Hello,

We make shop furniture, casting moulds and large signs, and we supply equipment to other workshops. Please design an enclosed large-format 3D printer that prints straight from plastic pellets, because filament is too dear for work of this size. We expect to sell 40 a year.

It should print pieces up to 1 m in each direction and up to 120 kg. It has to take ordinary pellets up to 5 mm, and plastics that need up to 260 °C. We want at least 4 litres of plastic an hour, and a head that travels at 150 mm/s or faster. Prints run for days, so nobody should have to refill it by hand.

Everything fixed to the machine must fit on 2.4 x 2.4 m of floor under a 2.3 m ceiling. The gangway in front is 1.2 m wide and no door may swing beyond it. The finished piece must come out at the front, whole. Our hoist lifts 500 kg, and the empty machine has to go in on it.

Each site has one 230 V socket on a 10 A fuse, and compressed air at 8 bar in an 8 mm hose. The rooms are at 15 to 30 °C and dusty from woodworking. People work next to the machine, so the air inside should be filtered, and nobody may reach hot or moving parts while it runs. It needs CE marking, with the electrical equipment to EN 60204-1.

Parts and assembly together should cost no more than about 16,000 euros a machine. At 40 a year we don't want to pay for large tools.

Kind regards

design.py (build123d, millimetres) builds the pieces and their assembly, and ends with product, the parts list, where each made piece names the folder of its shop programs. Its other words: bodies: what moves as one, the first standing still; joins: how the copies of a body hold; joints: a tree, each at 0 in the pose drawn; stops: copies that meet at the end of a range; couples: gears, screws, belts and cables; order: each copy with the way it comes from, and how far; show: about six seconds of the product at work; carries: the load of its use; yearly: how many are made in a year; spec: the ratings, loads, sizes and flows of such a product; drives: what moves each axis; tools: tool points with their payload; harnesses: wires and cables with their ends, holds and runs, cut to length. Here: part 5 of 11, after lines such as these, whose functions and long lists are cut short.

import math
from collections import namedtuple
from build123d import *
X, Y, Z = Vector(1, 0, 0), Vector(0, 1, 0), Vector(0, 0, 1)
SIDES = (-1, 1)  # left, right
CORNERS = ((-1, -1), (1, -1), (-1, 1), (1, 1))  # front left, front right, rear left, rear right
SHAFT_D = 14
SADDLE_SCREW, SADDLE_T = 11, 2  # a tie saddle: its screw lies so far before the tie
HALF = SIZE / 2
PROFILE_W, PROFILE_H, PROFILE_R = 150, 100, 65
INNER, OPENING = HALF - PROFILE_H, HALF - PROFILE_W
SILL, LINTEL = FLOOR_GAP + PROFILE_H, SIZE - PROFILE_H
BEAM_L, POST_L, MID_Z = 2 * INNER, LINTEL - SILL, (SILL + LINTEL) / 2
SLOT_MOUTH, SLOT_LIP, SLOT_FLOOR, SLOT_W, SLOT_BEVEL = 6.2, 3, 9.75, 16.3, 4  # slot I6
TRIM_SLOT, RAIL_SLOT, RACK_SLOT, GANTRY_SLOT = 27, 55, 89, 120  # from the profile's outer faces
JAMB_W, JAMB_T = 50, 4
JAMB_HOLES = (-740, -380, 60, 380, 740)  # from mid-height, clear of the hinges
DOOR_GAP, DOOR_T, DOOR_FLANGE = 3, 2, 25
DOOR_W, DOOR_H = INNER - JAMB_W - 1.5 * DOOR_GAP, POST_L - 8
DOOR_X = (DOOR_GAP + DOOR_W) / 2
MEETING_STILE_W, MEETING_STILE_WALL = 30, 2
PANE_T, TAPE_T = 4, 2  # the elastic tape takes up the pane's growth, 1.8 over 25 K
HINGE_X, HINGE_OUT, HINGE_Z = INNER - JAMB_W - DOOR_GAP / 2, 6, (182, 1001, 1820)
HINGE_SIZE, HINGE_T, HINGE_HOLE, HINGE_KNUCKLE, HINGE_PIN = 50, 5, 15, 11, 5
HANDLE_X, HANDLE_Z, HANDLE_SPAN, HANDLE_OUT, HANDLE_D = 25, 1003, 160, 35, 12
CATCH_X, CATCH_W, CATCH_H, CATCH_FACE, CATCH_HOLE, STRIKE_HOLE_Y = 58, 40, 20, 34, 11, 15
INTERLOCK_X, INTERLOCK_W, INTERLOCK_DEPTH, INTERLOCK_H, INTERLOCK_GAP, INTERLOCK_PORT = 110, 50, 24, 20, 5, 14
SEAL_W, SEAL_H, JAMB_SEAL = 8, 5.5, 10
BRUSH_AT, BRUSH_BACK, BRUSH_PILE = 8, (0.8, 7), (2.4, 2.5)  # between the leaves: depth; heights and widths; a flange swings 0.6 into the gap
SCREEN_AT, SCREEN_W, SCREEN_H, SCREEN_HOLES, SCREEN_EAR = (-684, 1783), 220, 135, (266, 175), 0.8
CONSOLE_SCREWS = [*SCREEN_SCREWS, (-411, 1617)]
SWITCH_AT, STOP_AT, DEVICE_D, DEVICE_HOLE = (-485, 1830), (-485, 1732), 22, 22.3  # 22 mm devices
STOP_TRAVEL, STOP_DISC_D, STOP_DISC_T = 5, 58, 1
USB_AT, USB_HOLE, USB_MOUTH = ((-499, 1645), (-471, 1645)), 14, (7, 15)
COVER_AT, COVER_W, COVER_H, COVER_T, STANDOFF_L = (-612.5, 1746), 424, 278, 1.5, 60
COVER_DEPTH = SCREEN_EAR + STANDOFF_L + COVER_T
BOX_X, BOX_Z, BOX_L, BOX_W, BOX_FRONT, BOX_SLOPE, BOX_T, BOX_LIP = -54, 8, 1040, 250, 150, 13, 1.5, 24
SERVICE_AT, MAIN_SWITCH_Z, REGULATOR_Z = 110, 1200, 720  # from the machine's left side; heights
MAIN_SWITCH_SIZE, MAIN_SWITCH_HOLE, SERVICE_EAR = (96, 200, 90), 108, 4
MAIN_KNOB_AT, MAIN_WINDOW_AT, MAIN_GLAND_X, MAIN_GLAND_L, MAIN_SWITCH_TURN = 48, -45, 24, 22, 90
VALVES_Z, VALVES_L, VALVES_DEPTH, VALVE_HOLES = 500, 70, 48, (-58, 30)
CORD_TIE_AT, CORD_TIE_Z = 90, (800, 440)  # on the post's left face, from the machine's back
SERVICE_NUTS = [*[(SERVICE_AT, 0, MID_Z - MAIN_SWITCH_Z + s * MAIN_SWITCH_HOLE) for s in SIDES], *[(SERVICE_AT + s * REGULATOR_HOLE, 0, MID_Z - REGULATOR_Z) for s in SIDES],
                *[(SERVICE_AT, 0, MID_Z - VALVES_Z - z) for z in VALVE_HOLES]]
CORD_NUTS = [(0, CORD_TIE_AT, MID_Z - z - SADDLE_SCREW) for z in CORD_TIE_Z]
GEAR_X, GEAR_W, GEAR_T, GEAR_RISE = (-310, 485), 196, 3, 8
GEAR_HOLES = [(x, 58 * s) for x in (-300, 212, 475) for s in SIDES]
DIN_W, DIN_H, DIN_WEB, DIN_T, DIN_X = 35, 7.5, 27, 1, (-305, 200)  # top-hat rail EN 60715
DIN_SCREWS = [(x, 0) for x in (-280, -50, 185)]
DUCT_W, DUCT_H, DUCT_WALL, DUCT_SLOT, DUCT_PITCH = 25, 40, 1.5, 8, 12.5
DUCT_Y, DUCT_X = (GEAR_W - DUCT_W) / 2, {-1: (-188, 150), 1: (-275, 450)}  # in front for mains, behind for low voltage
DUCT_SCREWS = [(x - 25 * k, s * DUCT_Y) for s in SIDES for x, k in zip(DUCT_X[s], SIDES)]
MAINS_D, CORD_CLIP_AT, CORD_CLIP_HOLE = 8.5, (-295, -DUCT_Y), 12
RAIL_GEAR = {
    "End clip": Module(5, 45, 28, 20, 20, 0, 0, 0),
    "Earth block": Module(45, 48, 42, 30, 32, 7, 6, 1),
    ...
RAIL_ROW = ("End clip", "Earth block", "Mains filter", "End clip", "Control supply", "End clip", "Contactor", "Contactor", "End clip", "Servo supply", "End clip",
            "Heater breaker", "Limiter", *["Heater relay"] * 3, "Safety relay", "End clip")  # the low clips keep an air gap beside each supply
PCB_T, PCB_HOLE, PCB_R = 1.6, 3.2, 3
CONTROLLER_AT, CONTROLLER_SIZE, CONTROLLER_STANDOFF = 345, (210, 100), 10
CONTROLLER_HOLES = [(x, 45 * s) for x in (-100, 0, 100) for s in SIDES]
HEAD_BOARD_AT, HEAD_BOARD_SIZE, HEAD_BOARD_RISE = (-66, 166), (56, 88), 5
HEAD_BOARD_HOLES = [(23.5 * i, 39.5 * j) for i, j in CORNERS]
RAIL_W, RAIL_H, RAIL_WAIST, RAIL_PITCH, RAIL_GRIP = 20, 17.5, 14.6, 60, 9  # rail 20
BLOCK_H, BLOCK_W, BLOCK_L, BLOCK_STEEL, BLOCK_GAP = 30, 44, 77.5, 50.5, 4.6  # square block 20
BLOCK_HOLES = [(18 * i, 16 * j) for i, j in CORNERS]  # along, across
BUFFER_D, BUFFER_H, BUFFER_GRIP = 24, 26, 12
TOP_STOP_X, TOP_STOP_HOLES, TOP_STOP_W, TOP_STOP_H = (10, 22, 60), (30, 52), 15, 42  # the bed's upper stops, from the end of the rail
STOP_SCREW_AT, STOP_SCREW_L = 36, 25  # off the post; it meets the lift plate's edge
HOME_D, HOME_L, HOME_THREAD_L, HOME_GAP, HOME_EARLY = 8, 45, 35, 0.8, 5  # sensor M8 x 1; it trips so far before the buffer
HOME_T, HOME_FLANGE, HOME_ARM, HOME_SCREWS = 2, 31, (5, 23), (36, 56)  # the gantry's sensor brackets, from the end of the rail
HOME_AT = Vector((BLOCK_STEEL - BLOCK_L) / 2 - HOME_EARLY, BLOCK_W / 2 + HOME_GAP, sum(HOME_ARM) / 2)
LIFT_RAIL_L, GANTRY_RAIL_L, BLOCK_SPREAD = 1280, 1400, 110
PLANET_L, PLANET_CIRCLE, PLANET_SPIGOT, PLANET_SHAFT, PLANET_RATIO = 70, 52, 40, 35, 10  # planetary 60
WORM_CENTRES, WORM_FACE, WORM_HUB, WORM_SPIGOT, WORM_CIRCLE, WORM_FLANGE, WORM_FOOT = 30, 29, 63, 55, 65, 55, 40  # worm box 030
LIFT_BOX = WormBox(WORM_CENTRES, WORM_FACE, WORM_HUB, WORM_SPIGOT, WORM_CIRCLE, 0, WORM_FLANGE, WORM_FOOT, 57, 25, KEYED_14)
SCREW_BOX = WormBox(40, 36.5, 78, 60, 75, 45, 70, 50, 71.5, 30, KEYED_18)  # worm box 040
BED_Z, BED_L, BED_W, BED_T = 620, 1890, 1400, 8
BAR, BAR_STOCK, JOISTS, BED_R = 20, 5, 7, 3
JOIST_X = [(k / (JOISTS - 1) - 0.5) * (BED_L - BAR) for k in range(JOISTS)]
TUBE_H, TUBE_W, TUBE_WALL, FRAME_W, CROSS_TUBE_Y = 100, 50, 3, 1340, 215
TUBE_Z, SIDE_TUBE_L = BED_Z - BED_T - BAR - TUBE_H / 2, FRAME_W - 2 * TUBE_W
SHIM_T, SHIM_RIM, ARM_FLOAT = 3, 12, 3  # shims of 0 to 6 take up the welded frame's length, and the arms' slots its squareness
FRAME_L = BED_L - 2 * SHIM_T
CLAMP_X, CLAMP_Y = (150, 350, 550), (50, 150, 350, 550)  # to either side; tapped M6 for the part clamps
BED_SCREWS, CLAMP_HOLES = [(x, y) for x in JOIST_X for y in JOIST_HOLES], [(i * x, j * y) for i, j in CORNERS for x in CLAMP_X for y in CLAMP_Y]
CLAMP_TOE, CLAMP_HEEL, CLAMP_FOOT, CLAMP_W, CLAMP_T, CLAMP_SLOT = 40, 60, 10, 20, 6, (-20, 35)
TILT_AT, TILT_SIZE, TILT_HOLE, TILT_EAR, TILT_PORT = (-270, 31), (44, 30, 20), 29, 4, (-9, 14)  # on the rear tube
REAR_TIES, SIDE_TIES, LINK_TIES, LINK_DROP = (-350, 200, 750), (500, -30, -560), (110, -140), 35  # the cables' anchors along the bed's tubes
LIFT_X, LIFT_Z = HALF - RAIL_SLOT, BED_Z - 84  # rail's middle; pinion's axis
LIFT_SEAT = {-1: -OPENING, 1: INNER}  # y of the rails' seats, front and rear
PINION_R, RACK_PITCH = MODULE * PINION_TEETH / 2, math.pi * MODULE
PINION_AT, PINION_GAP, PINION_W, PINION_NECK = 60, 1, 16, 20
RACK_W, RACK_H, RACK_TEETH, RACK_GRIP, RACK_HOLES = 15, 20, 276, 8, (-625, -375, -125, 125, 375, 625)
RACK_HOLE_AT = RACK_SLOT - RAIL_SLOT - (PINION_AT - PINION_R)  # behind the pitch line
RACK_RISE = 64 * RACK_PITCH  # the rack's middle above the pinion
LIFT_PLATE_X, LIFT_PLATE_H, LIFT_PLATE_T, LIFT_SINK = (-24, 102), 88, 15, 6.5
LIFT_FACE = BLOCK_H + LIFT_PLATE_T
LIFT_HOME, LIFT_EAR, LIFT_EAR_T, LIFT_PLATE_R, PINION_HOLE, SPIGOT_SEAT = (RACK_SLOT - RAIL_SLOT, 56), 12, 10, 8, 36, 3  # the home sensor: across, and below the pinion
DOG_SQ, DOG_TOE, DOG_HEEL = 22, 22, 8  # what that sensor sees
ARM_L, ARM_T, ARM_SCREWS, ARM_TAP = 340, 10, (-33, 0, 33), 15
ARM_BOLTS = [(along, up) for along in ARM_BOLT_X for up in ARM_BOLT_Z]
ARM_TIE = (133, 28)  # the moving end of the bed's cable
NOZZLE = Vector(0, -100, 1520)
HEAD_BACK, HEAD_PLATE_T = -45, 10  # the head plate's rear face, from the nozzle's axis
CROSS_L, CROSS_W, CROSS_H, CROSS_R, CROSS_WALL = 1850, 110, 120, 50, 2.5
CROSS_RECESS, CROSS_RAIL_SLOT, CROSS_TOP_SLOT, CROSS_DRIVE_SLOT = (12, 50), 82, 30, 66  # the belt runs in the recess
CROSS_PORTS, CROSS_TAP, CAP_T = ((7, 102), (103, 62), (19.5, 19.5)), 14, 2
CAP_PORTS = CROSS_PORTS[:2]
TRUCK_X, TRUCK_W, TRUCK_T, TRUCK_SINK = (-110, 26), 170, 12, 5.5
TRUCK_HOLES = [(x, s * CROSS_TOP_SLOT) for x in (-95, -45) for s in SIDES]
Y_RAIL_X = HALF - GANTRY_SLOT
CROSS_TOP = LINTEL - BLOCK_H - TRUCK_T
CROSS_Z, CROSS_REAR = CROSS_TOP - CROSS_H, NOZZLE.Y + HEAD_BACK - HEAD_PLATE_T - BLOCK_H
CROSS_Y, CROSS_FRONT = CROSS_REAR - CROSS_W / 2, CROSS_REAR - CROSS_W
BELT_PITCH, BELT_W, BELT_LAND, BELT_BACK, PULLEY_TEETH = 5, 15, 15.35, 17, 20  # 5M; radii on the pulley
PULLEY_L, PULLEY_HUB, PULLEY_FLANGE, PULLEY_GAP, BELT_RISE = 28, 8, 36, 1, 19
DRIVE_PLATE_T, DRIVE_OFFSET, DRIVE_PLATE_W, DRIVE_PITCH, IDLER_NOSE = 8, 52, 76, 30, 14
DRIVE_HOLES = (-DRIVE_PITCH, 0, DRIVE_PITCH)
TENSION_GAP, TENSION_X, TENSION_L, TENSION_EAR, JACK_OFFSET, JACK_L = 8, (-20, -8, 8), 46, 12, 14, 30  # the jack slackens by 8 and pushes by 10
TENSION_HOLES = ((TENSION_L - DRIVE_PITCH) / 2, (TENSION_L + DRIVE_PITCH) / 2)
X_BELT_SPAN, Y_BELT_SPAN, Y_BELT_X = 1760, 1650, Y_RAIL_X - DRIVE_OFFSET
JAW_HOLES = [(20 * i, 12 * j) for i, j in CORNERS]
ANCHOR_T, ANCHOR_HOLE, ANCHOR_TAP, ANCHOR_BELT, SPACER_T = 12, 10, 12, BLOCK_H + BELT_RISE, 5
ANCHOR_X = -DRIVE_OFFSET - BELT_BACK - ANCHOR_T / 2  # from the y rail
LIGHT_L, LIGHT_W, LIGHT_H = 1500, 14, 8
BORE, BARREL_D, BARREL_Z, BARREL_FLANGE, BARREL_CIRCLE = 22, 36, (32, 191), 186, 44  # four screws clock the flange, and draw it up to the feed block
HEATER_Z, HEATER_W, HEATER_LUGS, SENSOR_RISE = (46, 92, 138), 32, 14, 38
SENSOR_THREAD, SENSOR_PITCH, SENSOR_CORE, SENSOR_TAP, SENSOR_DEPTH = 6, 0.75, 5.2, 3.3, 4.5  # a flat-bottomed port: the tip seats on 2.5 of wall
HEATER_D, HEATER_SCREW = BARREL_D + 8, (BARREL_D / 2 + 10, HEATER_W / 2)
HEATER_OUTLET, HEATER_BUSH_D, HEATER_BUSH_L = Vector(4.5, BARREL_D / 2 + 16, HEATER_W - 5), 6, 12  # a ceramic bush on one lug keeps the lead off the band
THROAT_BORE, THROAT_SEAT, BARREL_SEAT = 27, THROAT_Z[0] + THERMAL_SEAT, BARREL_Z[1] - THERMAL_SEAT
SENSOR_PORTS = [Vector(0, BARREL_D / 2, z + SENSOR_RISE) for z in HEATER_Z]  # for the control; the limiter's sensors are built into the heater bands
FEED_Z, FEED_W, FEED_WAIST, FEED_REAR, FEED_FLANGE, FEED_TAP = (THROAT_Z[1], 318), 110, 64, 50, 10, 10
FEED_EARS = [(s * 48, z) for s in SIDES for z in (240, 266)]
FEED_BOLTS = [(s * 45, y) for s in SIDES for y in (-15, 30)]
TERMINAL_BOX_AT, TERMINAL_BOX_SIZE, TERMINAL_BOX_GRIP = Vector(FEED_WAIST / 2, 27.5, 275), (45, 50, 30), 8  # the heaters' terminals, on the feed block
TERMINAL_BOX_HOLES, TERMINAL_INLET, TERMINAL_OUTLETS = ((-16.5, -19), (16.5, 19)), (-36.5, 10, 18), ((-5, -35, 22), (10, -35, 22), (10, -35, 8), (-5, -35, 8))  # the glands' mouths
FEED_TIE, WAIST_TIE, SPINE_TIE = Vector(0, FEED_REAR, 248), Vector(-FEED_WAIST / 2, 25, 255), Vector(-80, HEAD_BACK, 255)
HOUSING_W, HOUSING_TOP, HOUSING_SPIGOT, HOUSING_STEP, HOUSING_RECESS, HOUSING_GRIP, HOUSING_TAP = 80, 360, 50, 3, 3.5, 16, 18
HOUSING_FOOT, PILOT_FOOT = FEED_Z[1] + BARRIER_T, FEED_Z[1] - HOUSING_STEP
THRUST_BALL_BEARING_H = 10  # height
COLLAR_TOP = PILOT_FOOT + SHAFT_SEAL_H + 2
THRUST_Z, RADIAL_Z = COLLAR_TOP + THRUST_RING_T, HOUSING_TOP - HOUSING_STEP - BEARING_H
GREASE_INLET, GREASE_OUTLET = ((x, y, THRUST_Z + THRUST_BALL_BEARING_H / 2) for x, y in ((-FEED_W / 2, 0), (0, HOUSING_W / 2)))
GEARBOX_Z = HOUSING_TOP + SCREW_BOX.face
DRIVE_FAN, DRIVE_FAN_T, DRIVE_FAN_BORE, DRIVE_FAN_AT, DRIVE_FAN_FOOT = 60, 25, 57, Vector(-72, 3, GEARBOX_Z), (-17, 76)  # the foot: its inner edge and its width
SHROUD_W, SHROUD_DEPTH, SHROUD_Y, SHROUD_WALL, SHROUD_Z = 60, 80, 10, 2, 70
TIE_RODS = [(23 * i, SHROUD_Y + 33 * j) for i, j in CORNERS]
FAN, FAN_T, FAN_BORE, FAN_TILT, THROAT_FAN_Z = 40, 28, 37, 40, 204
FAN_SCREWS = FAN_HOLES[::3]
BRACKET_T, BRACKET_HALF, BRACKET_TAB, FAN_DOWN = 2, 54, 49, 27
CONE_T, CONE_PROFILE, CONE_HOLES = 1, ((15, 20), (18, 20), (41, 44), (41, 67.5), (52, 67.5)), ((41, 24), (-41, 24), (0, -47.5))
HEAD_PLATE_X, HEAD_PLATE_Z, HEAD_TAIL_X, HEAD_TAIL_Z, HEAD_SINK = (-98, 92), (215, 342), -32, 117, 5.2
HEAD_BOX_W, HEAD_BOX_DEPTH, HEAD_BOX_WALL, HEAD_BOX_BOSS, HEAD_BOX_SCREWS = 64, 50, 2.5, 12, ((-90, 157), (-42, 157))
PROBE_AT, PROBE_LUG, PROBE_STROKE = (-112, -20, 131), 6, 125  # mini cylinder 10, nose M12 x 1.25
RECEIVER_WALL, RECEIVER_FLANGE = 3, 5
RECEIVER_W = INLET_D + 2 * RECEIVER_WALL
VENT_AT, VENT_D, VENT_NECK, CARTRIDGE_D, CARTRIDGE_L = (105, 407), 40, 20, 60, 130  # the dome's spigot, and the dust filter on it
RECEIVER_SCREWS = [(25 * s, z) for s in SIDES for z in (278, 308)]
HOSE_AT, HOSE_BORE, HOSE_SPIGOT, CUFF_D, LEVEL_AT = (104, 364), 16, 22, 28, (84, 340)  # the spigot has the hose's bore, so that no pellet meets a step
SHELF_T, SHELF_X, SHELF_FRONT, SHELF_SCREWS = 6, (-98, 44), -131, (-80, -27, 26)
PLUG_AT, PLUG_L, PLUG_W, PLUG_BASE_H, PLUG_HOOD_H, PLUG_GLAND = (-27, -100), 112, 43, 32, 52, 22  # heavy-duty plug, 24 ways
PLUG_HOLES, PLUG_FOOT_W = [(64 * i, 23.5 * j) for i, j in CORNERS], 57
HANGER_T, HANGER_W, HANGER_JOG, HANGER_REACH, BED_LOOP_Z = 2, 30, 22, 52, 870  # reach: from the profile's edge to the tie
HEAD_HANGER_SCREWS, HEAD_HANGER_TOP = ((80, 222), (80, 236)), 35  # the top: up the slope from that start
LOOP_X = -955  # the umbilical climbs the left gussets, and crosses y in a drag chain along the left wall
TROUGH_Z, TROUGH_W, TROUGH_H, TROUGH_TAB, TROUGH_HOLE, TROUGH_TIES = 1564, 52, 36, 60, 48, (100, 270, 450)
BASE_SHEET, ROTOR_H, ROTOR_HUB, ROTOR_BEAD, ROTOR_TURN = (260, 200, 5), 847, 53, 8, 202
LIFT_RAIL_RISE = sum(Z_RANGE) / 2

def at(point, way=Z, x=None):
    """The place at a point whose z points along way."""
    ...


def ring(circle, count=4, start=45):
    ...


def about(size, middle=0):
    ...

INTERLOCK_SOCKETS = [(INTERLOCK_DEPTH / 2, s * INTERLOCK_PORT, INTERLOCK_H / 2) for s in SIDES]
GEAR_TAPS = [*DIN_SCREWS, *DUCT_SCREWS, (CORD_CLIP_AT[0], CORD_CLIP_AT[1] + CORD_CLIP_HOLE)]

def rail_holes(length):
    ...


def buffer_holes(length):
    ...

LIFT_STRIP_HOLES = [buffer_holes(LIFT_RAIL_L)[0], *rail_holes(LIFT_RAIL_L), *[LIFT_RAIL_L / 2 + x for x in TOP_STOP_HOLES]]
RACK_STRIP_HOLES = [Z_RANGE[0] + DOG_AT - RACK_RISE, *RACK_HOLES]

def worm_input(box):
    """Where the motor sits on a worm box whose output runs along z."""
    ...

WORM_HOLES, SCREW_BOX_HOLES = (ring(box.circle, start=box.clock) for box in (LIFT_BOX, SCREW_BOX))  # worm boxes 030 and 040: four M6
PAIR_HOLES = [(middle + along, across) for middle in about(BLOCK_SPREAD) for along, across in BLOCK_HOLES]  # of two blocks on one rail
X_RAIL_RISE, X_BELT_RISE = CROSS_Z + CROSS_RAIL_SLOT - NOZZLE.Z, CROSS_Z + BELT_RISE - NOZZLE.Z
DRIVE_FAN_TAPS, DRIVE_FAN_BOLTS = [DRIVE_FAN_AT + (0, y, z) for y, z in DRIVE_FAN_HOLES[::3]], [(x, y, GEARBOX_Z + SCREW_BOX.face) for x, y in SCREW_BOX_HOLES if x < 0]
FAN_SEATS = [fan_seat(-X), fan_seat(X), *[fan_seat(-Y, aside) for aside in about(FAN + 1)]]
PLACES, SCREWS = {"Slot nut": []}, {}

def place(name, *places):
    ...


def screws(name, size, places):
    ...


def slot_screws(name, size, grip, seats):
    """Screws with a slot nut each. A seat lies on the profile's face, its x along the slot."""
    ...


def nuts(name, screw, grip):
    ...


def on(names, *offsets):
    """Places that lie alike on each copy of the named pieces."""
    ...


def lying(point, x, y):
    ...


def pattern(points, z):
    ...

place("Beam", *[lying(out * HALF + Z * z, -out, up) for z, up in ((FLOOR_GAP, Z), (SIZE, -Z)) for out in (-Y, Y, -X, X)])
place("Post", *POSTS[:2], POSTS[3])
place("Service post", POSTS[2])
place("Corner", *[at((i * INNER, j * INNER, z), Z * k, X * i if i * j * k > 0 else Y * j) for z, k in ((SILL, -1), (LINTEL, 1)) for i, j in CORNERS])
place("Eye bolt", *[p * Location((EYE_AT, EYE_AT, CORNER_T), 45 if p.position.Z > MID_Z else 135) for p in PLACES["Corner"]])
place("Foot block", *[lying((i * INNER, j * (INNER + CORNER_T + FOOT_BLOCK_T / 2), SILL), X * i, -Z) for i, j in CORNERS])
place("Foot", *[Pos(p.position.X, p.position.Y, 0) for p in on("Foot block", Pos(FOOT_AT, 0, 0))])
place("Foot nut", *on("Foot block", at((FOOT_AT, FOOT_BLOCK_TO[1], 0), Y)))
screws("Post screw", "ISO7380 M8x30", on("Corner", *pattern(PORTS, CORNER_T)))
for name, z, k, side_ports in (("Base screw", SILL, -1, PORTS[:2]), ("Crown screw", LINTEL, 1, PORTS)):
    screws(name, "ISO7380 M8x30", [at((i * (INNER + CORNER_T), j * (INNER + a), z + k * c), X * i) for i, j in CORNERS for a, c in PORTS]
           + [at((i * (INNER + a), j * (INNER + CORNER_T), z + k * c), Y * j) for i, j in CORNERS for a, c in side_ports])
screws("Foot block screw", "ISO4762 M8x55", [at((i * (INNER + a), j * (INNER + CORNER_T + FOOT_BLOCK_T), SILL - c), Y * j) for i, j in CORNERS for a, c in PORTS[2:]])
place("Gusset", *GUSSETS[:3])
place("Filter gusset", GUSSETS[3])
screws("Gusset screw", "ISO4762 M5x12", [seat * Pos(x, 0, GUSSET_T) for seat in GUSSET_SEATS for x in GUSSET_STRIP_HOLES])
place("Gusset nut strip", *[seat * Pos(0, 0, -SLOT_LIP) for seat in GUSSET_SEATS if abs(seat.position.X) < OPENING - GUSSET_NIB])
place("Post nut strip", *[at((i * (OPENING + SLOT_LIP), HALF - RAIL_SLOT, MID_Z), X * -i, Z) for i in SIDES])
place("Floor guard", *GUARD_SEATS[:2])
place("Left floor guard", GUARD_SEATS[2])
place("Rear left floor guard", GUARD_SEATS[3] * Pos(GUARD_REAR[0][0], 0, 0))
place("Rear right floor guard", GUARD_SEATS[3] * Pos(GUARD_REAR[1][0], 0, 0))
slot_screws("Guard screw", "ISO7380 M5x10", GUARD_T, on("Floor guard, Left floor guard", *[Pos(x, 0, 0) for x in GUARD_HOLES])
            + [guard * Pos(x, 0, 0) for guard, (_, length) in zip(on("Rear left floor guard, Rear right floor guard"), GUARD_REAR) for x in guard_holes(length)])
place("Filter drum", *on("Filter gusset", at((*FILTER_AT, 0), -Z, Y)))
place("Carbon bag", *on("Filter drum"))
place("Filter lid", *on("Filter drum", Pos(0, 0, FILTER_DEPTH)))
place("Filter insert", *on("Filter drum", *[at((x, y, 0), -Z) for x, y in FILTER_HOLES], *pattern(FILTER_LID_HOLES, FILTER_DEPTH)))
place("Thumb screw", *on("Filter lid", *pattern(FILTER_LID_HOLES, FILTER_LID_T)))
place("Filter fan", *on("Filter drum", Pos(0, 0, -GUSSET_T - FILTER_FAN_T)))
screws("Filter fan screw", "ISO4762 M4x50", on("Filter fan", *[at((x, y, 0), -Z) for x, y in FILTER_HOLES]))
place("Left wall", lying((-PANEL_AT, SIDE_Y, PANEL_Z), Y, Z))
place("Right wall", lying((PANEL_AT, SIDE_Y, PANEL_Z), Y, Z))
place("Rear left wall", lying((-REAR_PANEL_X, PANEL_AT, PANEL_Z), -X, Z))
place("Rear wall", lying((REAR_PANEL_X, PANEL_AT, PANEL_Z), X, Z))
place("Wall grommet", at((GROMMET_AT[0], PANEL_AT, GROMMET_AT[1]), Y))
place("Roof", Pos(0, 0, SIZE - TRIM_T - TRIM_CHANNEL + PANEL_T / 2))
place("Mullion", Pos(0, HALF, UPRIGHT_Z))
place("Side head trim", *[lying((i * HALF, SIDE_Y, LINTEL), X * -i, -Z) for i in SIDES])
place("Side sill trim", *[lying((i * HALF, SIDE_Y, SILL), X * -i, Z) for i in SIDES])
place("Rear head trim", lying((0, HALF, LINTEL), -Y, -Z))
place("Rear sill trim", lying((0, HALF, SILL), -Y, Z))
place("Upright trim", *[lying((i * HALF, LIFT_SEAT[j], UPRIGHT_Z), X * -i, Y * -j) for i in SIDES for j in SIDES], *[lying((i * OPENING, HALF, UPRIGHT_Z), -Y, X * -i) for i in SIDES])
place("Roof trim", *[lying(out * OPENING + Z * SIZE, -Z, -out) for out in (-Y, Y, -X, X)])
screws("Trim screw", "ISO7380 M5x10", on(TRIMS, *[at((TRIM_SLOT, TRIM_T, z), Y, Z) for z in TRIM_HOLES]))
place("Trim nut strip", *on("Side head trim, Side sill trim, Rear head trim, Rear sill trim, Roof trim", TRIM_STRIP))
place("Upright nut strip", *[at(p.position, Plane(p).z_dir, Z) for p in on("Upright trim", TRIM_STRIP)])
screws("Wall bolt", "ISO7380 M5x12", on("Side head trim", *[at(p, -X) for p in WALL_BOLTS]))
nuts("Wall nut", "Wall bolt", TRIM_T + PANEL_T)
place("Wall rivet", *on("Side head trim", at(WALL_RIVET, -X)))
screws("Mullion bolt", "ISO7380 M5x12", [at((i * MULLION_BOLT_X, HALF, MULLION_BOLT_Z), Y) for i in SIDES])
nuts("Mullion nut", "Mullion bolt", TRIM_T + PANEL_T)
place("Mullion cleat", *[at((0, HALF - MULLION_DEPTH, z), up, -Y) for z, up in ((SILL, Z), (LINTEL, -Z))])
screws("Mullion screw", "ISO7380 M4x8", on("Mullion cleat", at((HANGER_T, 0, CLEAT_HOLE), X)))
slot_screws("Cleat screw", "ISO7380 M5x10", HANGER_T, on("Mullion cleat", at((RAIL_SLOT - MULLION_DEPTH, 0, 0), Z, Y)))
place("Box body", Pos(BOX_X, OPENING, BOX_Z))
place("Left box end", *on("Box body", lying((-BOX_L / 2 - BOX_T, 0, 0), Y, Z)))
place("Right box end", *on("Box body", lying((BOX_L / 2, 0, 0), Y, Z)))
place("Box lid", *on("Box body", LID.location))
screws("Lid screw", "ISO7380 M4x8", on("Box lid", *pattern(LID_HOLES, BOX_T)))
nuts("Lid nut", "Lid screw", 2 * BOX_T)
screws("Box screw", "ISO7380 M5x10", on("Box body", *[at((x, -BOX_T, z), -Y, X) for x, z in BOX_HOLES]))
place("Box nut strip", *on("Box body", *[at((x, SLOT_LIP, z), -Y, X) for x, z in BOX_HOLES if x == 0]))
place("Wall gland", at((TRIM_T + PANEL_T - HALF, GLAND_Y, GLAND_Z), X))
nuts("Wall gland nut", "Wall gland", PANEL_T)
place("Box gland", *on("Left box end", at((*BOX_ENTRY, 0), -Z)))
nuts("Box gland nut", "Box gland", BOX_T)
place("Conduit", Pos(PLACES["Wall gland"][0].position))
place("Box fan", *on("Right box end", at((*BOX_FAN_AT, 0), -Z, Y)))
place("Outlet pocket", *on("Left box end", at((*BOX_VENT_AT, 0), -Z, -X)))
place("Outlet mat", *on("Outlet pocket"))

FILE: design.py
# Main switch, air service unit and valves.
place("Rivet nut", *on("Service post", *[at(p, -Y) for p in SERVICE_NUTS], *[at(p, -X) for p in CORD_NUTS]))
screws("Service screw", "ISO7380 M4x12", on("Rivet nut", Pos(0, 0, SERVICE_EAR))[:len(SERVICE_NUTS)])
place("Main switch", at((SERVICE_AT - HALF, HALF, MAIN_SWITCH_Z), Y, -X))
place("Main knob", *on("Main switch", Pos(0, MAIN_KNOB_AT, MAIN_SWITCH_SIZE[2])))
place("Regulator", Location((SERVICE_AT - HALF, HALF, REGULATOR_Z), 180))
place("Valve block", Location((SERVICE_AT - HALF, HALF, VALVES_Z), 180))

# Gear plate.
place("Gear standoff", *on("Box body", *[Pos(x, y - BOX_W / 2, 0) for x, y in GEAR_HOLES]))
place("Gear plate", *on("Box body", Pos(0, -BOX_W / 2, GEAR_RISE + GEAR_T)))
screws("Gear screw", "ISO7380 M4x10", on("Gear plate", *pattern(GEAR_HOLES, 0)))
place("Top-hat rail", *on("Gear plate"))
place("Front duct", *on("Gear plate", Pos(0, -DUCT_Y, 0)))
place("Rear duct", *on("Gear plate", Pos(0, DUCT_Y, 0)))
place("Cord clip", *on("Gear plate", Pos(*CORD_CLIP_AT, 0)))
screws("Rail and duct screw", "ISO7380 M4x6", on("Gear plate", *pattern(DIN_SCREWS, DIN_T), *pattern(DUCT_SCREWS, DUCT_WALL), *pattern(GEAR_TAPS[-1:], 2.4)))
for k, name in enumerate(RAIL_ROW):
    along = DIN_X[0] + 5 + sum(RAIL_GEAR[other].width for other in RAIL_ROW[:k]) + RAIL_GEAR[name].width / 2
    PLACES.setdefault(name, []).extend(on("Gear plate", Pos(along, 0, DIN_H)))
place("Controller board", *on("Gear plate", Pos(CONTROLLER_AT, 0, CONTROLLER_STANDOFF - GEAR_T)))
place("Controller standoff", *on("Controller board", *pattern(CONTROLLER_HOLES, -CONTROLLER_STANDOFF)))
screws("Controller screw", "ISO7380 M3x6", on("Controller board", *pattern(CONTROLLER_HOLES, PCB_T)))


# Doors: left, then right.
def front(point, depth=0):
    """A place (x, z) that looks out of the machine's front, so deep behind it."""
    return at((point[0], depth - HALF, point[1]), -Y, X)


place("Left jamb", Pos(-INNER, -HALF, MID_Z))
place("Right jamb", Pos(INNER, -HALF, MID_Z))
place("Jamb nut strip", *[at((i * (INNER + SLOT_LIP), TRIM_SLOT - HALF, MID_Z), X * -i, Z) for i in SIDES])
screws("Jamb screw", "ISO4762 M5x12", on("Jamb nut strip", *[Pos(x, 0, SLOT_LIP + JAMB_T) for x in JAMB_HOLES]))
for hand, i in (("Left", -1), ("Right", 1)):
    place(f"{hand} door", Pos(i * DOOR_X, -HALF, MID_Z))
    place(f"{hand} meeting stile", *on(f"{hand} door"))
    place(f"{hand} hinge stile", *on(f"{hand} door"))
    place(f"{hand} pane tape", front((i * DOOR_X, MID_Z), DOOR_T + TAPE_T))
    place(f"{hand} pane", front((i * DOOR_X, MID_Z), DOOR_T + TAPE_T + PANE_T))
place("Hinge frame leaf", *[lying((i * HINGE_X, -HALF - HINGE_OUT, z), X * i, Y) for i in SIDES for z in HINGE_Z])
place("Hinge door leaf", *on("Hinge frame leaf"))
for name, leaf, length in (("Jamb hinge screw", 1, 12), ("Door hinge screw", -1, 16)):
    screws(name, f"ISO10642 M5x{length}", on("Hinge frame leaf", *[at((leaf * HINGE_HOLE, HINGE_OUT - HINGE_T, s * HINGE_HOLE), -Y) for s in SIDES]))
nuts("Jamb hinge nut", "Jamb hinge screw", HINGE_T + JAMB_T)
place("Handle", *[at((i * HANDLE_X, -HALF, HANDLE_Z), -Y, Z) for i in SIDES])
screws("Handle screw", "ISO7380 M5x12", on("Handle", *[at((x, 0, -DOOR_T - MEETING_STILE_WALL), -Z) for x in about(HANDLE_SPAN)]))
place("Catch", *[at((i * CATCH_X, RAIL_SLOT - HALF, z), Z * k, Y) for i in SIDES for z, k in ((SILL, 1), (LINTEL, -1))])
screws("Catch screw", "ISO4762 M5x20", on("Catch", *[Pos(0, s * CATCH_HOLE, BUFFER_GRIP) for s in SIDES]))
place("Catch nut strip", *[at((0, RAIL_SLOT - HALF, z - k * SLOT_LIP), Z * k, X) for z, k in ((SILL, 1), (LINTEL, -1))])
place("Strike", *[at((i * CATCH_X, -HALF, MID_Z - k * (DOOR_H / 2 - DOOR_T)), Z * k, Y) for i in SIDES for k in (1, -1)])
screws("Strike screw", "ISO7380 M4x8", on("Strike", *[at((STRIKE_HOLE_Y, s * CATCH_HOLE, -DOOR_T), -Z) for s in SIDES]))
place("Interlock", *[at((i * INTERLOCK_X, RAIL_SLOT - HALF, LINTEL), -Z, Y) for i in SIDES])
screws("Interlock screw", "ISO4762 M5x20", on("Interlock", *[Pos(0, s * CATCH_HOLE, BUFFER_GRIP) for s in SIDES]))
place("Bridging plug", PLACES["Interlock"][1] * at(INTERLOCK_SOCKETS[1], X))
place("Interlock tag", *[at((i * INTERLOCK_X, -HALF, MID_Z + DOOR_H / 2 - DOOR_T), -Z, Y) for i in SIDES])
screws("Tag screw", "ISO7380 M4x10", on("Interlock tag", *[at((STRIKE_HOLE_Y, s * CATCH_HOLE, -DOOR_T), -Z) for s in SIDES]))
place("Door seal", *[lying((0, TRIM_SLOT - HALF, z), X * k, Y) for z, k in ((SILL, 1), (LINTEL, -1))])
place("Jamb seal", *[Pos(i * (DOOR_X + (DOOR_W + JAMB_SEAL) / 2), JAMB_T + JAMB_SEAL / 2 - HALF, MID_Z) for i in SIDES])
place("Meeting seal", Pos(DOOR_GAP / 2, BRUSH_AT - HALF, MID_Z))
place("Screen", front(SCREEN_AT, DOOR_T))
screws("Console screw", "ISO7380 M4x10", [front(p) for p in CONSOLE_SCREWS])
nuts("Standoff", "Console screw", DOOR_T + SCREEN_EAR)
place("Standoff washer", front(CONSOLE_SCREWS[-1], DOOR_T + SCREEN_EAR))
place("Console cover", Location((COVER_AT[0], DOOR_T + COVER_DEPTH - HALF, COVER_AT[1]), 180))
screws("Cover screw", "ISO7380 M4x8", on("Standoff", Pos(0, 0, STANDOFF_L + COVER_T)))
place("Power switch", front(SWITCH_AT))
place("On key", *on("Power switch", Pos(0, 10, 10)))
place("Off key", *on("Power switch", Pos(0, -10, 10)))
place("Stop disc", front(STOP_AT))
place("Stop body", front(STOP_AT, -STOP_DISC_T))
place("Stop head", *on("Stop body"))
place("Switch contacts", *on("Power switch"))
place("Stop contacts", *on("Stop body"))
place("Device nut", *[front(p, DOOR_T) * Rot(180, 0, 0) for p in (SWITCH_AT, STOP_AT)])
place("USB socket", *[front(p, DOOR_T) for p in USB_AT])
screws("USB screw", "ISO7380 M3x8", on("USB socket", *[Pos(0, s * USB_HOLE, DOOR_T) for s in SIDES]))

# Lifts, in the order of CORNERS. seat: on the rail's foot, level with the pinion; across: toward the pinion; out: off the post.
Lift = namedtuple("Lift", "seat across out")
LIFTS = [Lift(Vector(i * LIFT_X, LIFT_SEAT[j], LIFT_Z), X * -i, Y * -j) for i, j in CORNERS]
place("Lift rail", *[at(a.seat + Z * LIFT_RAIL_RISE, a.out, Z) for a in LIFTS])
place("Lift block", *[at(a.seat, a.out, Z) for a in LIFTS])
place("Lift nut strip", *on("Lift rail", Pos(0, 0, -SLOT_LIP)))
screws("Lift rail screw", "ISO4762 M5x18", on("Lift rail", *[Pos(x, 0, RAIL_GRIP) for x in rail_holes(LIFT_RAIL_L)]))
place("Top stop", *on("Lift rail", Pos(LIFT_RAIL_L / 2, 0, 0)))
screws("Top stop screw", "ISO4762 M5x20", on("Top stop", *[Pos(x, 0, BUFFER_GRIP) for x in TOP_STOP_HOLES]))
screws("Setting screw", f"ISO4762 M6x{STOP_SCREW_L}", on("Top stop", at(((LIFT_PLATE_H - BLOCK_L) / 2 + STOP_SCREW_L, 0, STOP_SCREW_AT), X)))
place("Setting nut", *on("Top stop", at((TOP_STOP_X[1], 0, STOP_SCREW_AT), X, Y)))
place("Rack", *[at(a.seat + a.across * (PINION_AT - PINION_R) + Z * RACK_RISE, a.out, a.across) for a in LIFTS])
screws("Rack screw", "ISO4762 M5x16", on("Rack", *[Pos(RACK_HOLE_AT, y, RACK_GRIP) for y in RACK_HOLES]))
place("Rack nut strip", *[at(a.seat + a.across * LIFT_HOME[0] - a.out * SLOT_LIP + Z * RACK_RISE, a.out, Z) for a in LIFTS])
place("Home dog", *on("Rack nut strip", Pos(RACK_STRIP_HOLES[0], 0, SLOT_LIP)))
screws("Dog screw", "ISO4762 M5x30", on("Home dog", Pos(0, 0, DOG_SQ)))
place("Lift plate", *[at(a.seat + a.out * BLOCK_H, a.out, a.across) for a in LIFTS])
screws("Lift block screw", "ISO4762 M5x16", on("Lift block", *pattern(BLOCK_HOLES, LIFT_FACE - LIFT_SINK)))
place("Lift arm", *[at(a.seat + a.out * LIFT_FACE - a.across * (ARM_T / 2), Z, a.out) for a in LIFTS])
screws("Arm screw", "ISO4762 M6x20", on("Lift plate", *[at((-ARM_T / 2, y, LIFT_SINK), -Z) for y in ARM_SCREWS]))
screws("Arm bolt", "ISO4762 M8x30", [at(a.seat + a.out * (LIFT_FACE + along) - a.across * ARM_T + Z * up, -a.across) for a in LIFTS for along, up in ARM_BOLTS])
nuts("Arm nut", "Arm bolt", ARM_T + SHIM_T + TUBE_WALL)
place("Arm shim", *[lying(a.seat + a.out * LIFT_FACE + a.across * (SHIM_T / 2), a.out, Z) for a in LIFTS])
place("Lift gearbox", *[lying(a.seat + a.across * PINION_AT + a.out * (LIFT_FACE + WORM_FACE), Z, -a.across) for a in LIFTS])
screws("Lift gearbox screw", "ISO4762 M6x16", on("Lift plate", *[at((PINION_AT + x, y, LIFT_SINK), -Z) for x, y in WORM_HOLES]))
place("Lift worm wheel", *on("Lift gearbox"))
place("Lift motor", *[at(p.position, -Z, a.out) for p, a in zip(on("Lift gearbox", worm_input(LIFT_BOX)), LIFTS)])
place("Lift motor shaft", *on("Lift motor"))
place("Lift worm", *on("Lift motor"))
place("Pinion shaft", *[at(a.seat + a.across * PINION_AT + a.out * PINION_GAP, a.out, Z) for a in LIFTS])

# Bed.
place("Bed plate", Pos(0, 0, BED_Z))
screws("Bed screw", "ISO10642 M6x20", pattern(BED_SCREWS, BED_Z))
place("Bed rim", *[Pos(0, y, BED_Z - BED_T - BAR / 2) for y in about(BED_W - BAR)])
place("Bed joist", *[Pos(x, 0, BED_Z - BED_T - BAR / 2) for x in JOIST_X])
place("Bed end tube", *[Pos(0, y, TUBE_Z) for y in about(FRAME_W - TUBE_W)])
place("Bed cross tube", *[Pos(0, s * CROSS_TUBE_Y, TUBE_Z) for s in SIDES])
place("Bed side tube", *[lying((i * (FRAME_L - TUBE_W) / 2, 0, TUBE_Z), Y, X * -i) for i in SIDES])
place("Part clamp", *[at((i * CLAMP_X[0], -y, BED_Z), Z, X * i) for i in SIDES for y in CLAMP_Y[:2]])
screws("Clamp screw", "ISO4762 M6x20", on("Part clamp", Pos(0, 0, BASE_SHEET[2] + CLAMP_T)))
place("Printed rotor", Pos(NOZZLE.X, NOZZLE.Y, BED_Z))
place("Base sheet", *on("Printed rotor"))
place("Tilt sensor", at((TILT_AT[0], FRAME_W / 2, TUBE_Z + TILT_AT[1]), Y, X))
screws("Tilt screw", "ISO7380 M4x10", on("Tilt sensor", *[Pos(s * TILT_HOLE, 0, TILT_EAR) for s in SIDES]))

# Gantry. Rails, blocks and belt drives: left y, right y, then x.
place("Cross beam", lying((0, CROSS_FRONT, CROSS_Z), Y, Z))
place("Beam cap", *on("Cross beam", *[Pos(0, 0, z) for z in about(CROSS_L + CAP_T)]))
screws("Cap screw", "ISO7380 M5x12", on("Cross beam", *[at((u, v, s * (CROSS_L / 2 + CAP_T)), Z * s) for s in SIDES for u, v in CAP_PORTS]))
place("Gantry rail", *[at((i * Y_RAIL_X, CROSS_Y - NOZZLE.Y, LINTEL), -Z, Y) for i in SIDES], at((0, CROSS_REAR, CROSS_Z + CROSS_RAIL_SLOT), Y, X))
place("Gantry block", *[rail * Pos(x, 0, 0) for rail, pose in zip(PLACES["Gantry rail"], (NOZZLE.Y, NOZZLE.Y, NOZZLE.X)) for x in about(BLOCK_SPREAD, pose)])
HOME_ENDS = (1, 1, -1)  # of each rail: the end at which its motor stands
place("Gantry nut strip", *[rail * at((0, 0, -SLOT_LIP), Z, X * s) for rail, s in zip(PLACES["Gantry rail"], HOME_ENDS)])
screws("Gantry rail screw", "ISO4762 M5x18", on("Gantry rail", *[Pos(x, 0, RAIL_GRIP) for x in rail_holes(GANTRY_RAIL_L)]))
place("Buffer", *on("Lift rail", Pos(LIFT_STRIP_HOLES[0], 0, 0)), *on("Gantry rail", *[Pos(x, 0, 0) for x in buffer_holes(GANTRY_RAIL_L)]))
screws("Buffer screw", "ISO4762 M5x20", on("Buffer", Pos(0, 0, BUFFER_GRIP)))
place("Truck plate", *[at((i * Y_RAIL_X, CROSS_Y, CROSS_TOP), Z, X * i) for i in SIDES])
screws("Truck block screw", "ISO4762 M5x12", on("Truck plate", *[at((across, along, TRUCK_SINK), -Z) for along, across in PAIR_HOLES]))
screws("Truck screw", "ISO4762 M5x20", on("Truck plate", *pattern(TRUCK_HOLES, TRUCK_T)))
place("Cross nut strip", *[at((0, CROSS_Y + j * CROSS_TOP_SLOT, CROSS_TOP - SLOT_LIP), Z, X * -i) for i, j in CORNERS])
place("Belt anchor", *on("Truck plate", Location((ANCHOR_X, 0, TRUCK_T), 90)))
screws("Anchor screw", "ISO4762 M5x16", on("Truck plate", *[at((ANCHOR_X, s * ANCHOR_HOLE, TRUCK_SINK), -Z) for s in SIDES]))
place("Light strip", Pos(0, CROSS_FRONT + LIGHT_W / 2, CROSS_TOP), *on("Bed cross tube", at((0, 15, -TUBE_H / 2), -Z, X)))

# pulley: the driving one's axis on top of its plate; run: toward the idler; slots: from each wheel toward the slot that holds it; grip: the side of the loop that the jaw holds.
BeltDrive = namedtuple("BeltDrive", "pulley run span slots grip jaw")
Y_PULLEY_Y = Y_BELT_SPAN - Y_BELT_X
BELT_DRIVES = [*[BeltDrive(Vector(i * Y_BELT_X, Y_PULLEY_Y, LINTEL), -Y, Y_BELT_SPAN, (X * i, -Y), X * -i, Y_PULLEY_Y - CROSS_Y) for i in SIDES],
               BeltDrive(Vector(-X_BELT_SPAN / 2, CROSS_FRONT + CROSS_DRIVE_SLOT + DRIVE_OFFSET, CROSS_Z), X, X_BELT_SPAN, (-Y, -Y), Y, X_BELT_SPAN / 2 + NOZZLE.X)]
place("Drive plate", *[at(d.pulley, Z, d.slots[0]) for d in BELT_DRIVES])
place("Idler plate", *[at(d.pulley + d.run * d.span, Z, d.slots[1]) for d in BELT_DRIVES])
place("Tension block", *[lying(d.pulley + d.slots[0] * DRIVE_OFFSET + d.run * (DRIVE_PLATE_W / 2 + TENSION_GAP) - Z * (DRIVE_PLATE_T / 2), d.slots[0], d.run) for d in BELT_DRIVES])
screws("Drive plate screw", "ISO4762 M5x16", [plate * at((DRIVE_OFFSET, y, -DRIVE_PLATE_T), -Z) for pair in zip(on("Drive plate"), on("Idler plate")) for plate in pair for y in DRIVE_HOLES])
screws("Tension screw", "ISO4762 M5x16", [at(p.position - Z * (DRIVE_PLATE_T / 2), -Z) for p in on("Tension block", *[Pos(0, y, 0) for y in TENSION_HOLES])])
place("Drive nut strip", *on("Drive plate, Idler plate", at((DRIVE_OFFSET, 0, SLOT_LIP), -Z, Y)),
      *[at(p.position + Z * (DRIVE_PLATE_T / 2 + SLOT_LIP), -Z, d.run) for p, d in zip(on("Tension block", Pos(0, TENSION_HOLES[1], 0)), BELT_DRIVES)])
screws("Jack screw", f"ISO4762 M4x{JACK_L}", on("Tension block", at((-JACK_OFFSET, JACK_L - TENSION_GAP, 0), Y)))
place("Gantry gearbox", *on("Drive plate", Pos(0, 0, -DRIVE_PLATE_T)))
place("Gantry gearbox shaft", *on("Gantry gearbox"))
place("Gantry gearbox hub", *on("Gantry gearbox"))
screws("Gantry gearbox screw", "ISO10642 M5x16", on("Drive plate", *pattern(ring(PLANET_CIRCLE), 0)))
place("Gantry motor", *on("Gantry gearbox", Location((0, 0, -PLANET_L), 180)))
place("Gantry motor shaft", *on("Gantry gearbox", Pos(0, 0, -PLANET_L)))
place("Pulley", *on("Drive plate", Pos(0, 0, PULLEY_GAP)))
screws("Pulley screw", "ISO4026 M4x6", on("Pulley", at((-SHAFT_D / 2 - 6, 0, PULLEY_HUB / 2), -X)))
place("Idler", *on("Idler plate", Pos(0, 0, PULLEY_GAP)))
place("Idler hub", *on("Idler"))
screws("Idler screw", "ISO7380 M8x40", on("Idler", Pos(0, 0, PULLEY_L + 1)))
BELTS = [at(d.pulley + d.run * (d.span / 2) + Z * BELT_RISE, Z, d.run) for d in BELT_DRIVES]
place("Y belt", *BELTS[:2])
place("X belt", BELTS[2])
place("Belt jaw", *[at(d.pulley + d.run * d.jaw + d.grip * BELT_LAND + Z * BELT_RISE, d.grip, d.run) for d in BELT_DRIVES])
place("Belt spacer", PLACES["Belt jaw"][2] * Pos(0, 0, BELT_BACK - BELT_LAND))
screws("Jaw screw", "ISO4762 M4x20", [jaw * p for jaw, grip in zip(PLACES["Belt jaw"], (ANCHOR_T, ANCHOR_T, SPACER_T + HEAD_PLATE_T - HEAD_SINK)) for p in pattern(JAW_HOLES, BELT_BACK - BELT_LAND + grip)])

# Home sensors: the four lifts, then the gantry.
HOME_BRACKETS = [rail * Pos(s * GANTRY_RAIL_L / 2, 0, 0) for rail, s in zip(PLACES["Gantry rail"], HOME_ENDS)]
place("Y home bracket", *HOME_BRACKETS[:2])
place("X home bracket", HOME_BRACKETS[2])
screws("Home bracket screw", "ISO7380 M5x10", on("Y home bracket", *[Pos(x, 0, HOME_T) for x in HOME_SCREWS]) + on("X home bracket", *[Pos(-x, 0, HOME_T) for x in HOME_SCREWS]))
place("Home sensor", *[at(a.seat + a.across * LIFT_HOME[0] + a.out * (DOG_SQ + HOME_GAP) - Z * LIFT_HOME[1], a.out, X) for a in LIFTS],
      *[bracket * at((s * HOME_AT.X, HOME_AT.Y, HOME_AT.Z), Y, X) for bracket, s in zip(HOME_BRACKETS, HOME_ENDS)])
place("Home nut", *[sensor * Pos(0, 0, BLOCK_H + LIFT_EAR_T - DOG_SQ - HOME_GAP) for sensor in PLACES["Home sensor"][:4]],
      *[sensor * at((0, 0, y - HOME_AT.Y), way, X) for y, way in ((HOME_FLANGE + HOME_T, Z), (HOME_FLANGE, -Z)) for sensor in PLACES["Home sensor"][4:]])

# Head.
HEAD = Pos(NOZZLE)
for name in ("Head plate", "Nozzle", "Barrel", "Throat", "Feed bush", "Extruder screw", "Feed block", "Bearing housing", "Drive fan bracket", "Shroud", "Fan bracket", "Heat cone", "Barrel jacket", "Receiver", "Head box"):
    place(name, HEAD)
screws("Head block screw", "ISO4762 M5x12", [HEAD * at((along, HEAD_BACK - HEAD_SINK, X_RAIL_RISE + across), Y) for along, across in PAIR_HOLES])
screws("Feed block screw", "ISO4762 M6x20", [HEAD * at((x, HEAD_BACK + FEED_FLANGE, z), Y) for x, z in FEED_EARS])
place("Heat barrier", HEAD * Pos(0, 0, FEED_Z[1]))
screws("Housing screw", "ISO4762 M6x30", [HEAD * at((x, y, FEED_Z[1] - FEED_FLANGE), -Z) for x, y in FEED_BOLTS])
place("Thermal washer", HEAD * Pos(0, 0, BARREL_SEAT))
screws("Barrel screw", "ISO4762 M4x50", [HEAD * at((x, y, BARREL_FLANGE), -Z) for x, y in ring(BARREL_CIRCLE)])
place("Heater", *[HEAD * Pos(0, 0, z) for z in HEATER_Z])

place("Heater bush", *on("Heater", at(HEATER_OUTLET, Y)))
screws("Heater screw", "ISO4762 M4x16", on("Heater", at((HEATER_LUGS / 2, *HEATER_SCREW), X)))
place("Thermocouple", *[HEAD * at(port - Y * SENSOR_DEPTH, Y, X) for port in SENSOR_PORTS])
place("Terminal box", HEAD * at(TERMINAL_BOX_AT, X, Y))
screws("Terminal box screw", "ISO4762 M4x16", on("Terminal box", *pattern(TERMINAL_BOX_HOLES, TERMINAL_BOX_GRIP)))
place("Shaft seal", HEAD * Pos(0, 0, PILOT_FOOT))
place("Thrust ring", HEAD * Pos(0, 0, COLLAR_TOP))
place("Grease nipple", HEAD * at(GREASE_INLET, -X))
for name in ("Thrust housing washer", "Thrust balls", "Thrust shaft washer"):
    place(name, HEAD * at((0, 0, THRUST_Z + THRUST_BALL_BEARING_H), -Z))
place("Screw bearing inner", HEAD * Pos(0, 0, RADIAL_Z))
place("Screw bearing outer", *on("Screw bearing inner"))
place("Screw gearbox", HEAD * Pos(0, 0, GEARBOX_Z))
place("Screw worm wheel", *on("Screw gearbox"))
screws("Screw gearbox screw", "ISO4762 M6x25", [HEAD * at((x, y, HOUSING_TOP - HOUSING_GRIP), -Z) for x, y in SCREW_BOX_HOLES])
screws("Drive fan bracket screw", "ISO7380 M6x10", [HEAD * Pos(x, y, z + BRACKET_T) for x, y, z in DRIVE_FAN_BOLTS])
place("Drive fan", HEAD * at(DRIVE_FAN_AT, -X, Y))
screws("Drive fan screw", "ISO7380 M4x30", [HEAD * at(tap - X * DRIVE_FAN_T, -X) for tap in DRIVE_FAN_TAPS])
for name in ("Screw motor", "Screw motor shaft", "Screw worm"):
    place(name, *on("Screw gearbox", worm_input(SCREW_BOX) * Rot(0, 0, -90)))
screws("Tie rod", "ROD M4x175", [HEAD * Pos(x, y, FEED_Z[0] + 8) for x, y in TIE_RODS])
place("Tie rod nut", *[HEAD * at((x, y, SHROUD_Z - BRACKET_T - CONE_T * (y > 0)), -Z) for x, y in TIE_RODS])
screws("Cone screw", "ISO7380 M3x8", [HEAD * at((x, y, SHROUD_Z - BRACKET_T - CONE_T), -Z) for x, y in CONE_HOLES])
nuts("Cone nut", "Cone screw", BRACKET_T + CONE_T)
place("Fan", *[HEAD * seat for seat in FAN_SEATS], HEAD * at((0, SHROUD_Y + SHROUD_DEPTH / 2, THROAT_FAN_Z), Y, X))
screws("Fan screw", "ISO7380 M3x35", on("Fan", *pattern(FAN_SCREWS, FAN_T)))
nuts("Fan nut", "Fan screw", FAN_T + BRACKET_T)
screws("Receiver screw", "ISO4762 M4x12", [HEAD * at((x, FEED_REAR + RECEIVER_FLANGE, z), Y) for x, z in RECEIVER_SCREWS])
place("Level sensor", HEAD * at((RECEIVER_WALL - RECEIVER_W / 2, *LEVEL_AT), -X))
place("Sensor bush", *on("Level sensor", Pos(0, 0, RECEIVER_WALL)))
place("Hose cuff", HEAD * at((RECEIVER_W / 2 + HOSE_SPIGOT, *HOSE_AT), X, -Y))
place("Dust filter", HEAD * at((-RECEIVER_W / 2, *VENT_AT), -X, Z))
place("Head board", HEAD * at((HEAD_BOARD_AT[0], HEAD_BACK + HEAD_BOARD_RISE, HEAD_BOARD_AT[1]), Y, -X))
place("Head board spacer", *on("Head board", *pattern(HEAD_BOARD_HOLES, -HEAD_BOARD_RISE)))
screws("Head board screw", "ISO7380 M3x12", on("Head board", *pattern(HEAD_BOARD_HOLES, PCB_T)))
place("Head box insert", *[HEAD * at((x, HEAD_BACK, z), -Y) for x, z in HEAD_BOX_SCREWS])
screws("Head box screw", "ISO7380 M4x16", on("Head box insert", Pos(0, 0, HEAD_PLATE_T)))
place("Probe", HEAD * Pos(*PROBE_AT))
place("Probe rod", *on("Probe"))
nuts("Probe nut", "Probe", PROBE_LUG)
place("Plug shelf", HEAD * Pos(0, 0, HEAD_PLATE_Z[1]))
screws("Shelf screw", "ISO7380 M4x16", on("Plug shelf", *[Pos(x, HEAD_BACK - HEAD_PLATE_T / 2, SHELF_T) for x in SHELF_SCREWS]))
place("Plug base", *on("Plug shelf", Pos(*PLUG_AT, SHELF_T)))
screws("Plug screw", "ISO7380 M4x12", on("Plug base", *pattern(PLUG_HOLES, 5)))
place("Plug hood", *on("Plug base", Pos(0, 0, PLUG_BASE_H)))

# Holds of the lines. Each row of mounts: their kind, what carries them, where, the way they face, and the way the line runs.
# Saddles are screwed on and anchors snap in; the adhesive mounts only keep in order what lies on them, or a thin lead.
place("Head hanger", HEAD)
screws("Head hanger screw", "ISO7380 M4x10", [HEAD * at((x, HEAD_BACK + HANGER_T, z), Y) for x, z in HEAD_HANGER_SCREWS])
place("Frame hanger", at((-OPENING, INNER, BED_LOOP_Z), X, -Y))
slot_screws("Frame hanger screw", "ISO7380 M5x10", HANGER_T, on("Frame hanger", at((RACK_SLOT - PROFILE_H, 0, 0), Z, Y)))
PLACES["Frame hanger screw"] += on("Frame hanger", Pos(RAIL_SLOT - PROFILE_H, 0, HANGER_T))
PAD, SADDLE, ANCHOR = "Tie mount", "Tie saddle", "Tie anchor"
ANCHOR_ROW = HALF - RACK_SLOT
MOUNT_ROWS = {
    "crown": (ANCHOR, "Beam-6", [(x, HALF - GANTRY_SLOT, LINTEL) for x in range(-600, 601, 300)], -Z, X),
    "post": (ANCHOR, "Post-1", [(-INNER, -ANCHOR_ROW, z) for z in (1600, 1160, 720, 280)], X, -Z),
    "sill": (PAD, "Beam-3", [(5 - INNER, y, SILL) for y in (-570, -270, 30, 330, 600)], Z, Y),
    "corner": (SADDLE, "Service post-1", [(-HALF, HALF - CORD_TIE_AT, z) for z in CORD_TIE_Z], -X, -Z),
    "feed": (SADDLE, "Feed block-1", [NOZZLE + FEED_TIE], Y, -X),
    "waist": (SADDLE, "Feed block-1", [NOZZLE + WAIST_TIE], -X, Z),
    "spine": (SADDLE, "Head plate-1", [NOZZLE + SPINE_TIE], Y, Z),
    "bay": (PAD, "Box body-1", [(BOX_X - 365, OPENING - y, BOX_Z + BOX_T) for y in (75, 200)], Z, X),
    "gap": (PAD, "Gear plate-1", [(BOX_X + 220, OPENING - BOX_W / 2, BOX_Z + GEAR_RISE + GEAR_T)], Z, -Y),
    "apron": (PAD, "Gear plate-1", [(BOX_X + 300, OPENING - BOX_W / 2 - 78, BOX_Z + GEAR_RISE + GEAR_T)], Z, X),
    "lintel": (ANCHOR, "Beam-5", [(x, -ANCHOR_ROW, LINTEL) for x in (-750, -490, -230)], -Z, X),
    "console": (PAD, "Left door-1", [(x, DOOR_T - HALF, 1630) for x in (-740, -580)], Y, X),
    "yhomeleft": (ANCHOR, "Beam-7", [(-Y_RAIL_X, 665, LINTEL), (-ANCHOR_ROW, 800, LINTEL)], -Z, Y),
    "yhomeright": (ANCHOR, "Beam-8", [(ANCHOR_ROW, y, LINTEL) for y in (665, 800)], -Z, Y),
    "xhome": (ANCHOR, "Cross beam-1", [(-745, CROSS_FRONT + CROSS_DRIVE_SLOT, CROSS_Z)], -Z, -X),
    "link": (ANCHOR, "Bed side tube-1", [(TUBE_W - FRAME_L / 2, y, TUBE_Z - LINK_DROP) for y in LINK_TIES], X, -Y),
    "arm": (SADDLE, "Lift arm-3", [(-LIFT_X, INNER - LIFT_FACE - ARM_TIE[0], LIFT_Z + ARM_TIE[1])], X, Z),
    **{f"lift{n}-": (PAD, f"Lift gearbox-{n}", [a.seat + a.across * (PINION_AT + WORM_FOOT) + a.out * (LIFT_FACE + WORM_FACE)], a.across, Z) for n, a in enumerate(LIFTS, 1)},
    "rear": (ANCHOR, "Bed end tube-2", [(x, FRAME_W / 2, TUBE_Z) for x in REAR_TIES], Y, X),
    **{hand: (ANCHOR, f"Bed side tube-{k}", [(i * (FRAME_L - TUBE_W) / 2, y, TUBE_Z - TUBE_H / 2) for y in SIDE_TIES], -Z, -Y) for hand, k, i in (("left", 1, -1), ("right", 2, 1))},
}
MOUNTS, MOUNTED_ON = {}, {}
for row, (kind, carrier, points, way, run) in MOUNT_ROWS.items():
    for k, point in enumerate(points, 1):
        PLACES.setdefault(kind, []).append(at(point, way, run))
        copy = f"{kind}-{len(PLACES[kind])}"
        MOUNTS[f"{row}{k}"], MOUNTED_ON[copy] = copy, carrier
        if kind == SADDLE:
            MOUNTED_ON[f"Saddle screw-{len(PLACES[kind])}"] = carrier
screws("Saddle screw", "ISO7380 M4x10", on(SADDLE, Pos(-SADDLE_SCREW, 0, SADDLE_T)))
place("Umbilical trough", Pos(LOOP_X, 0, TROUGH_Z))
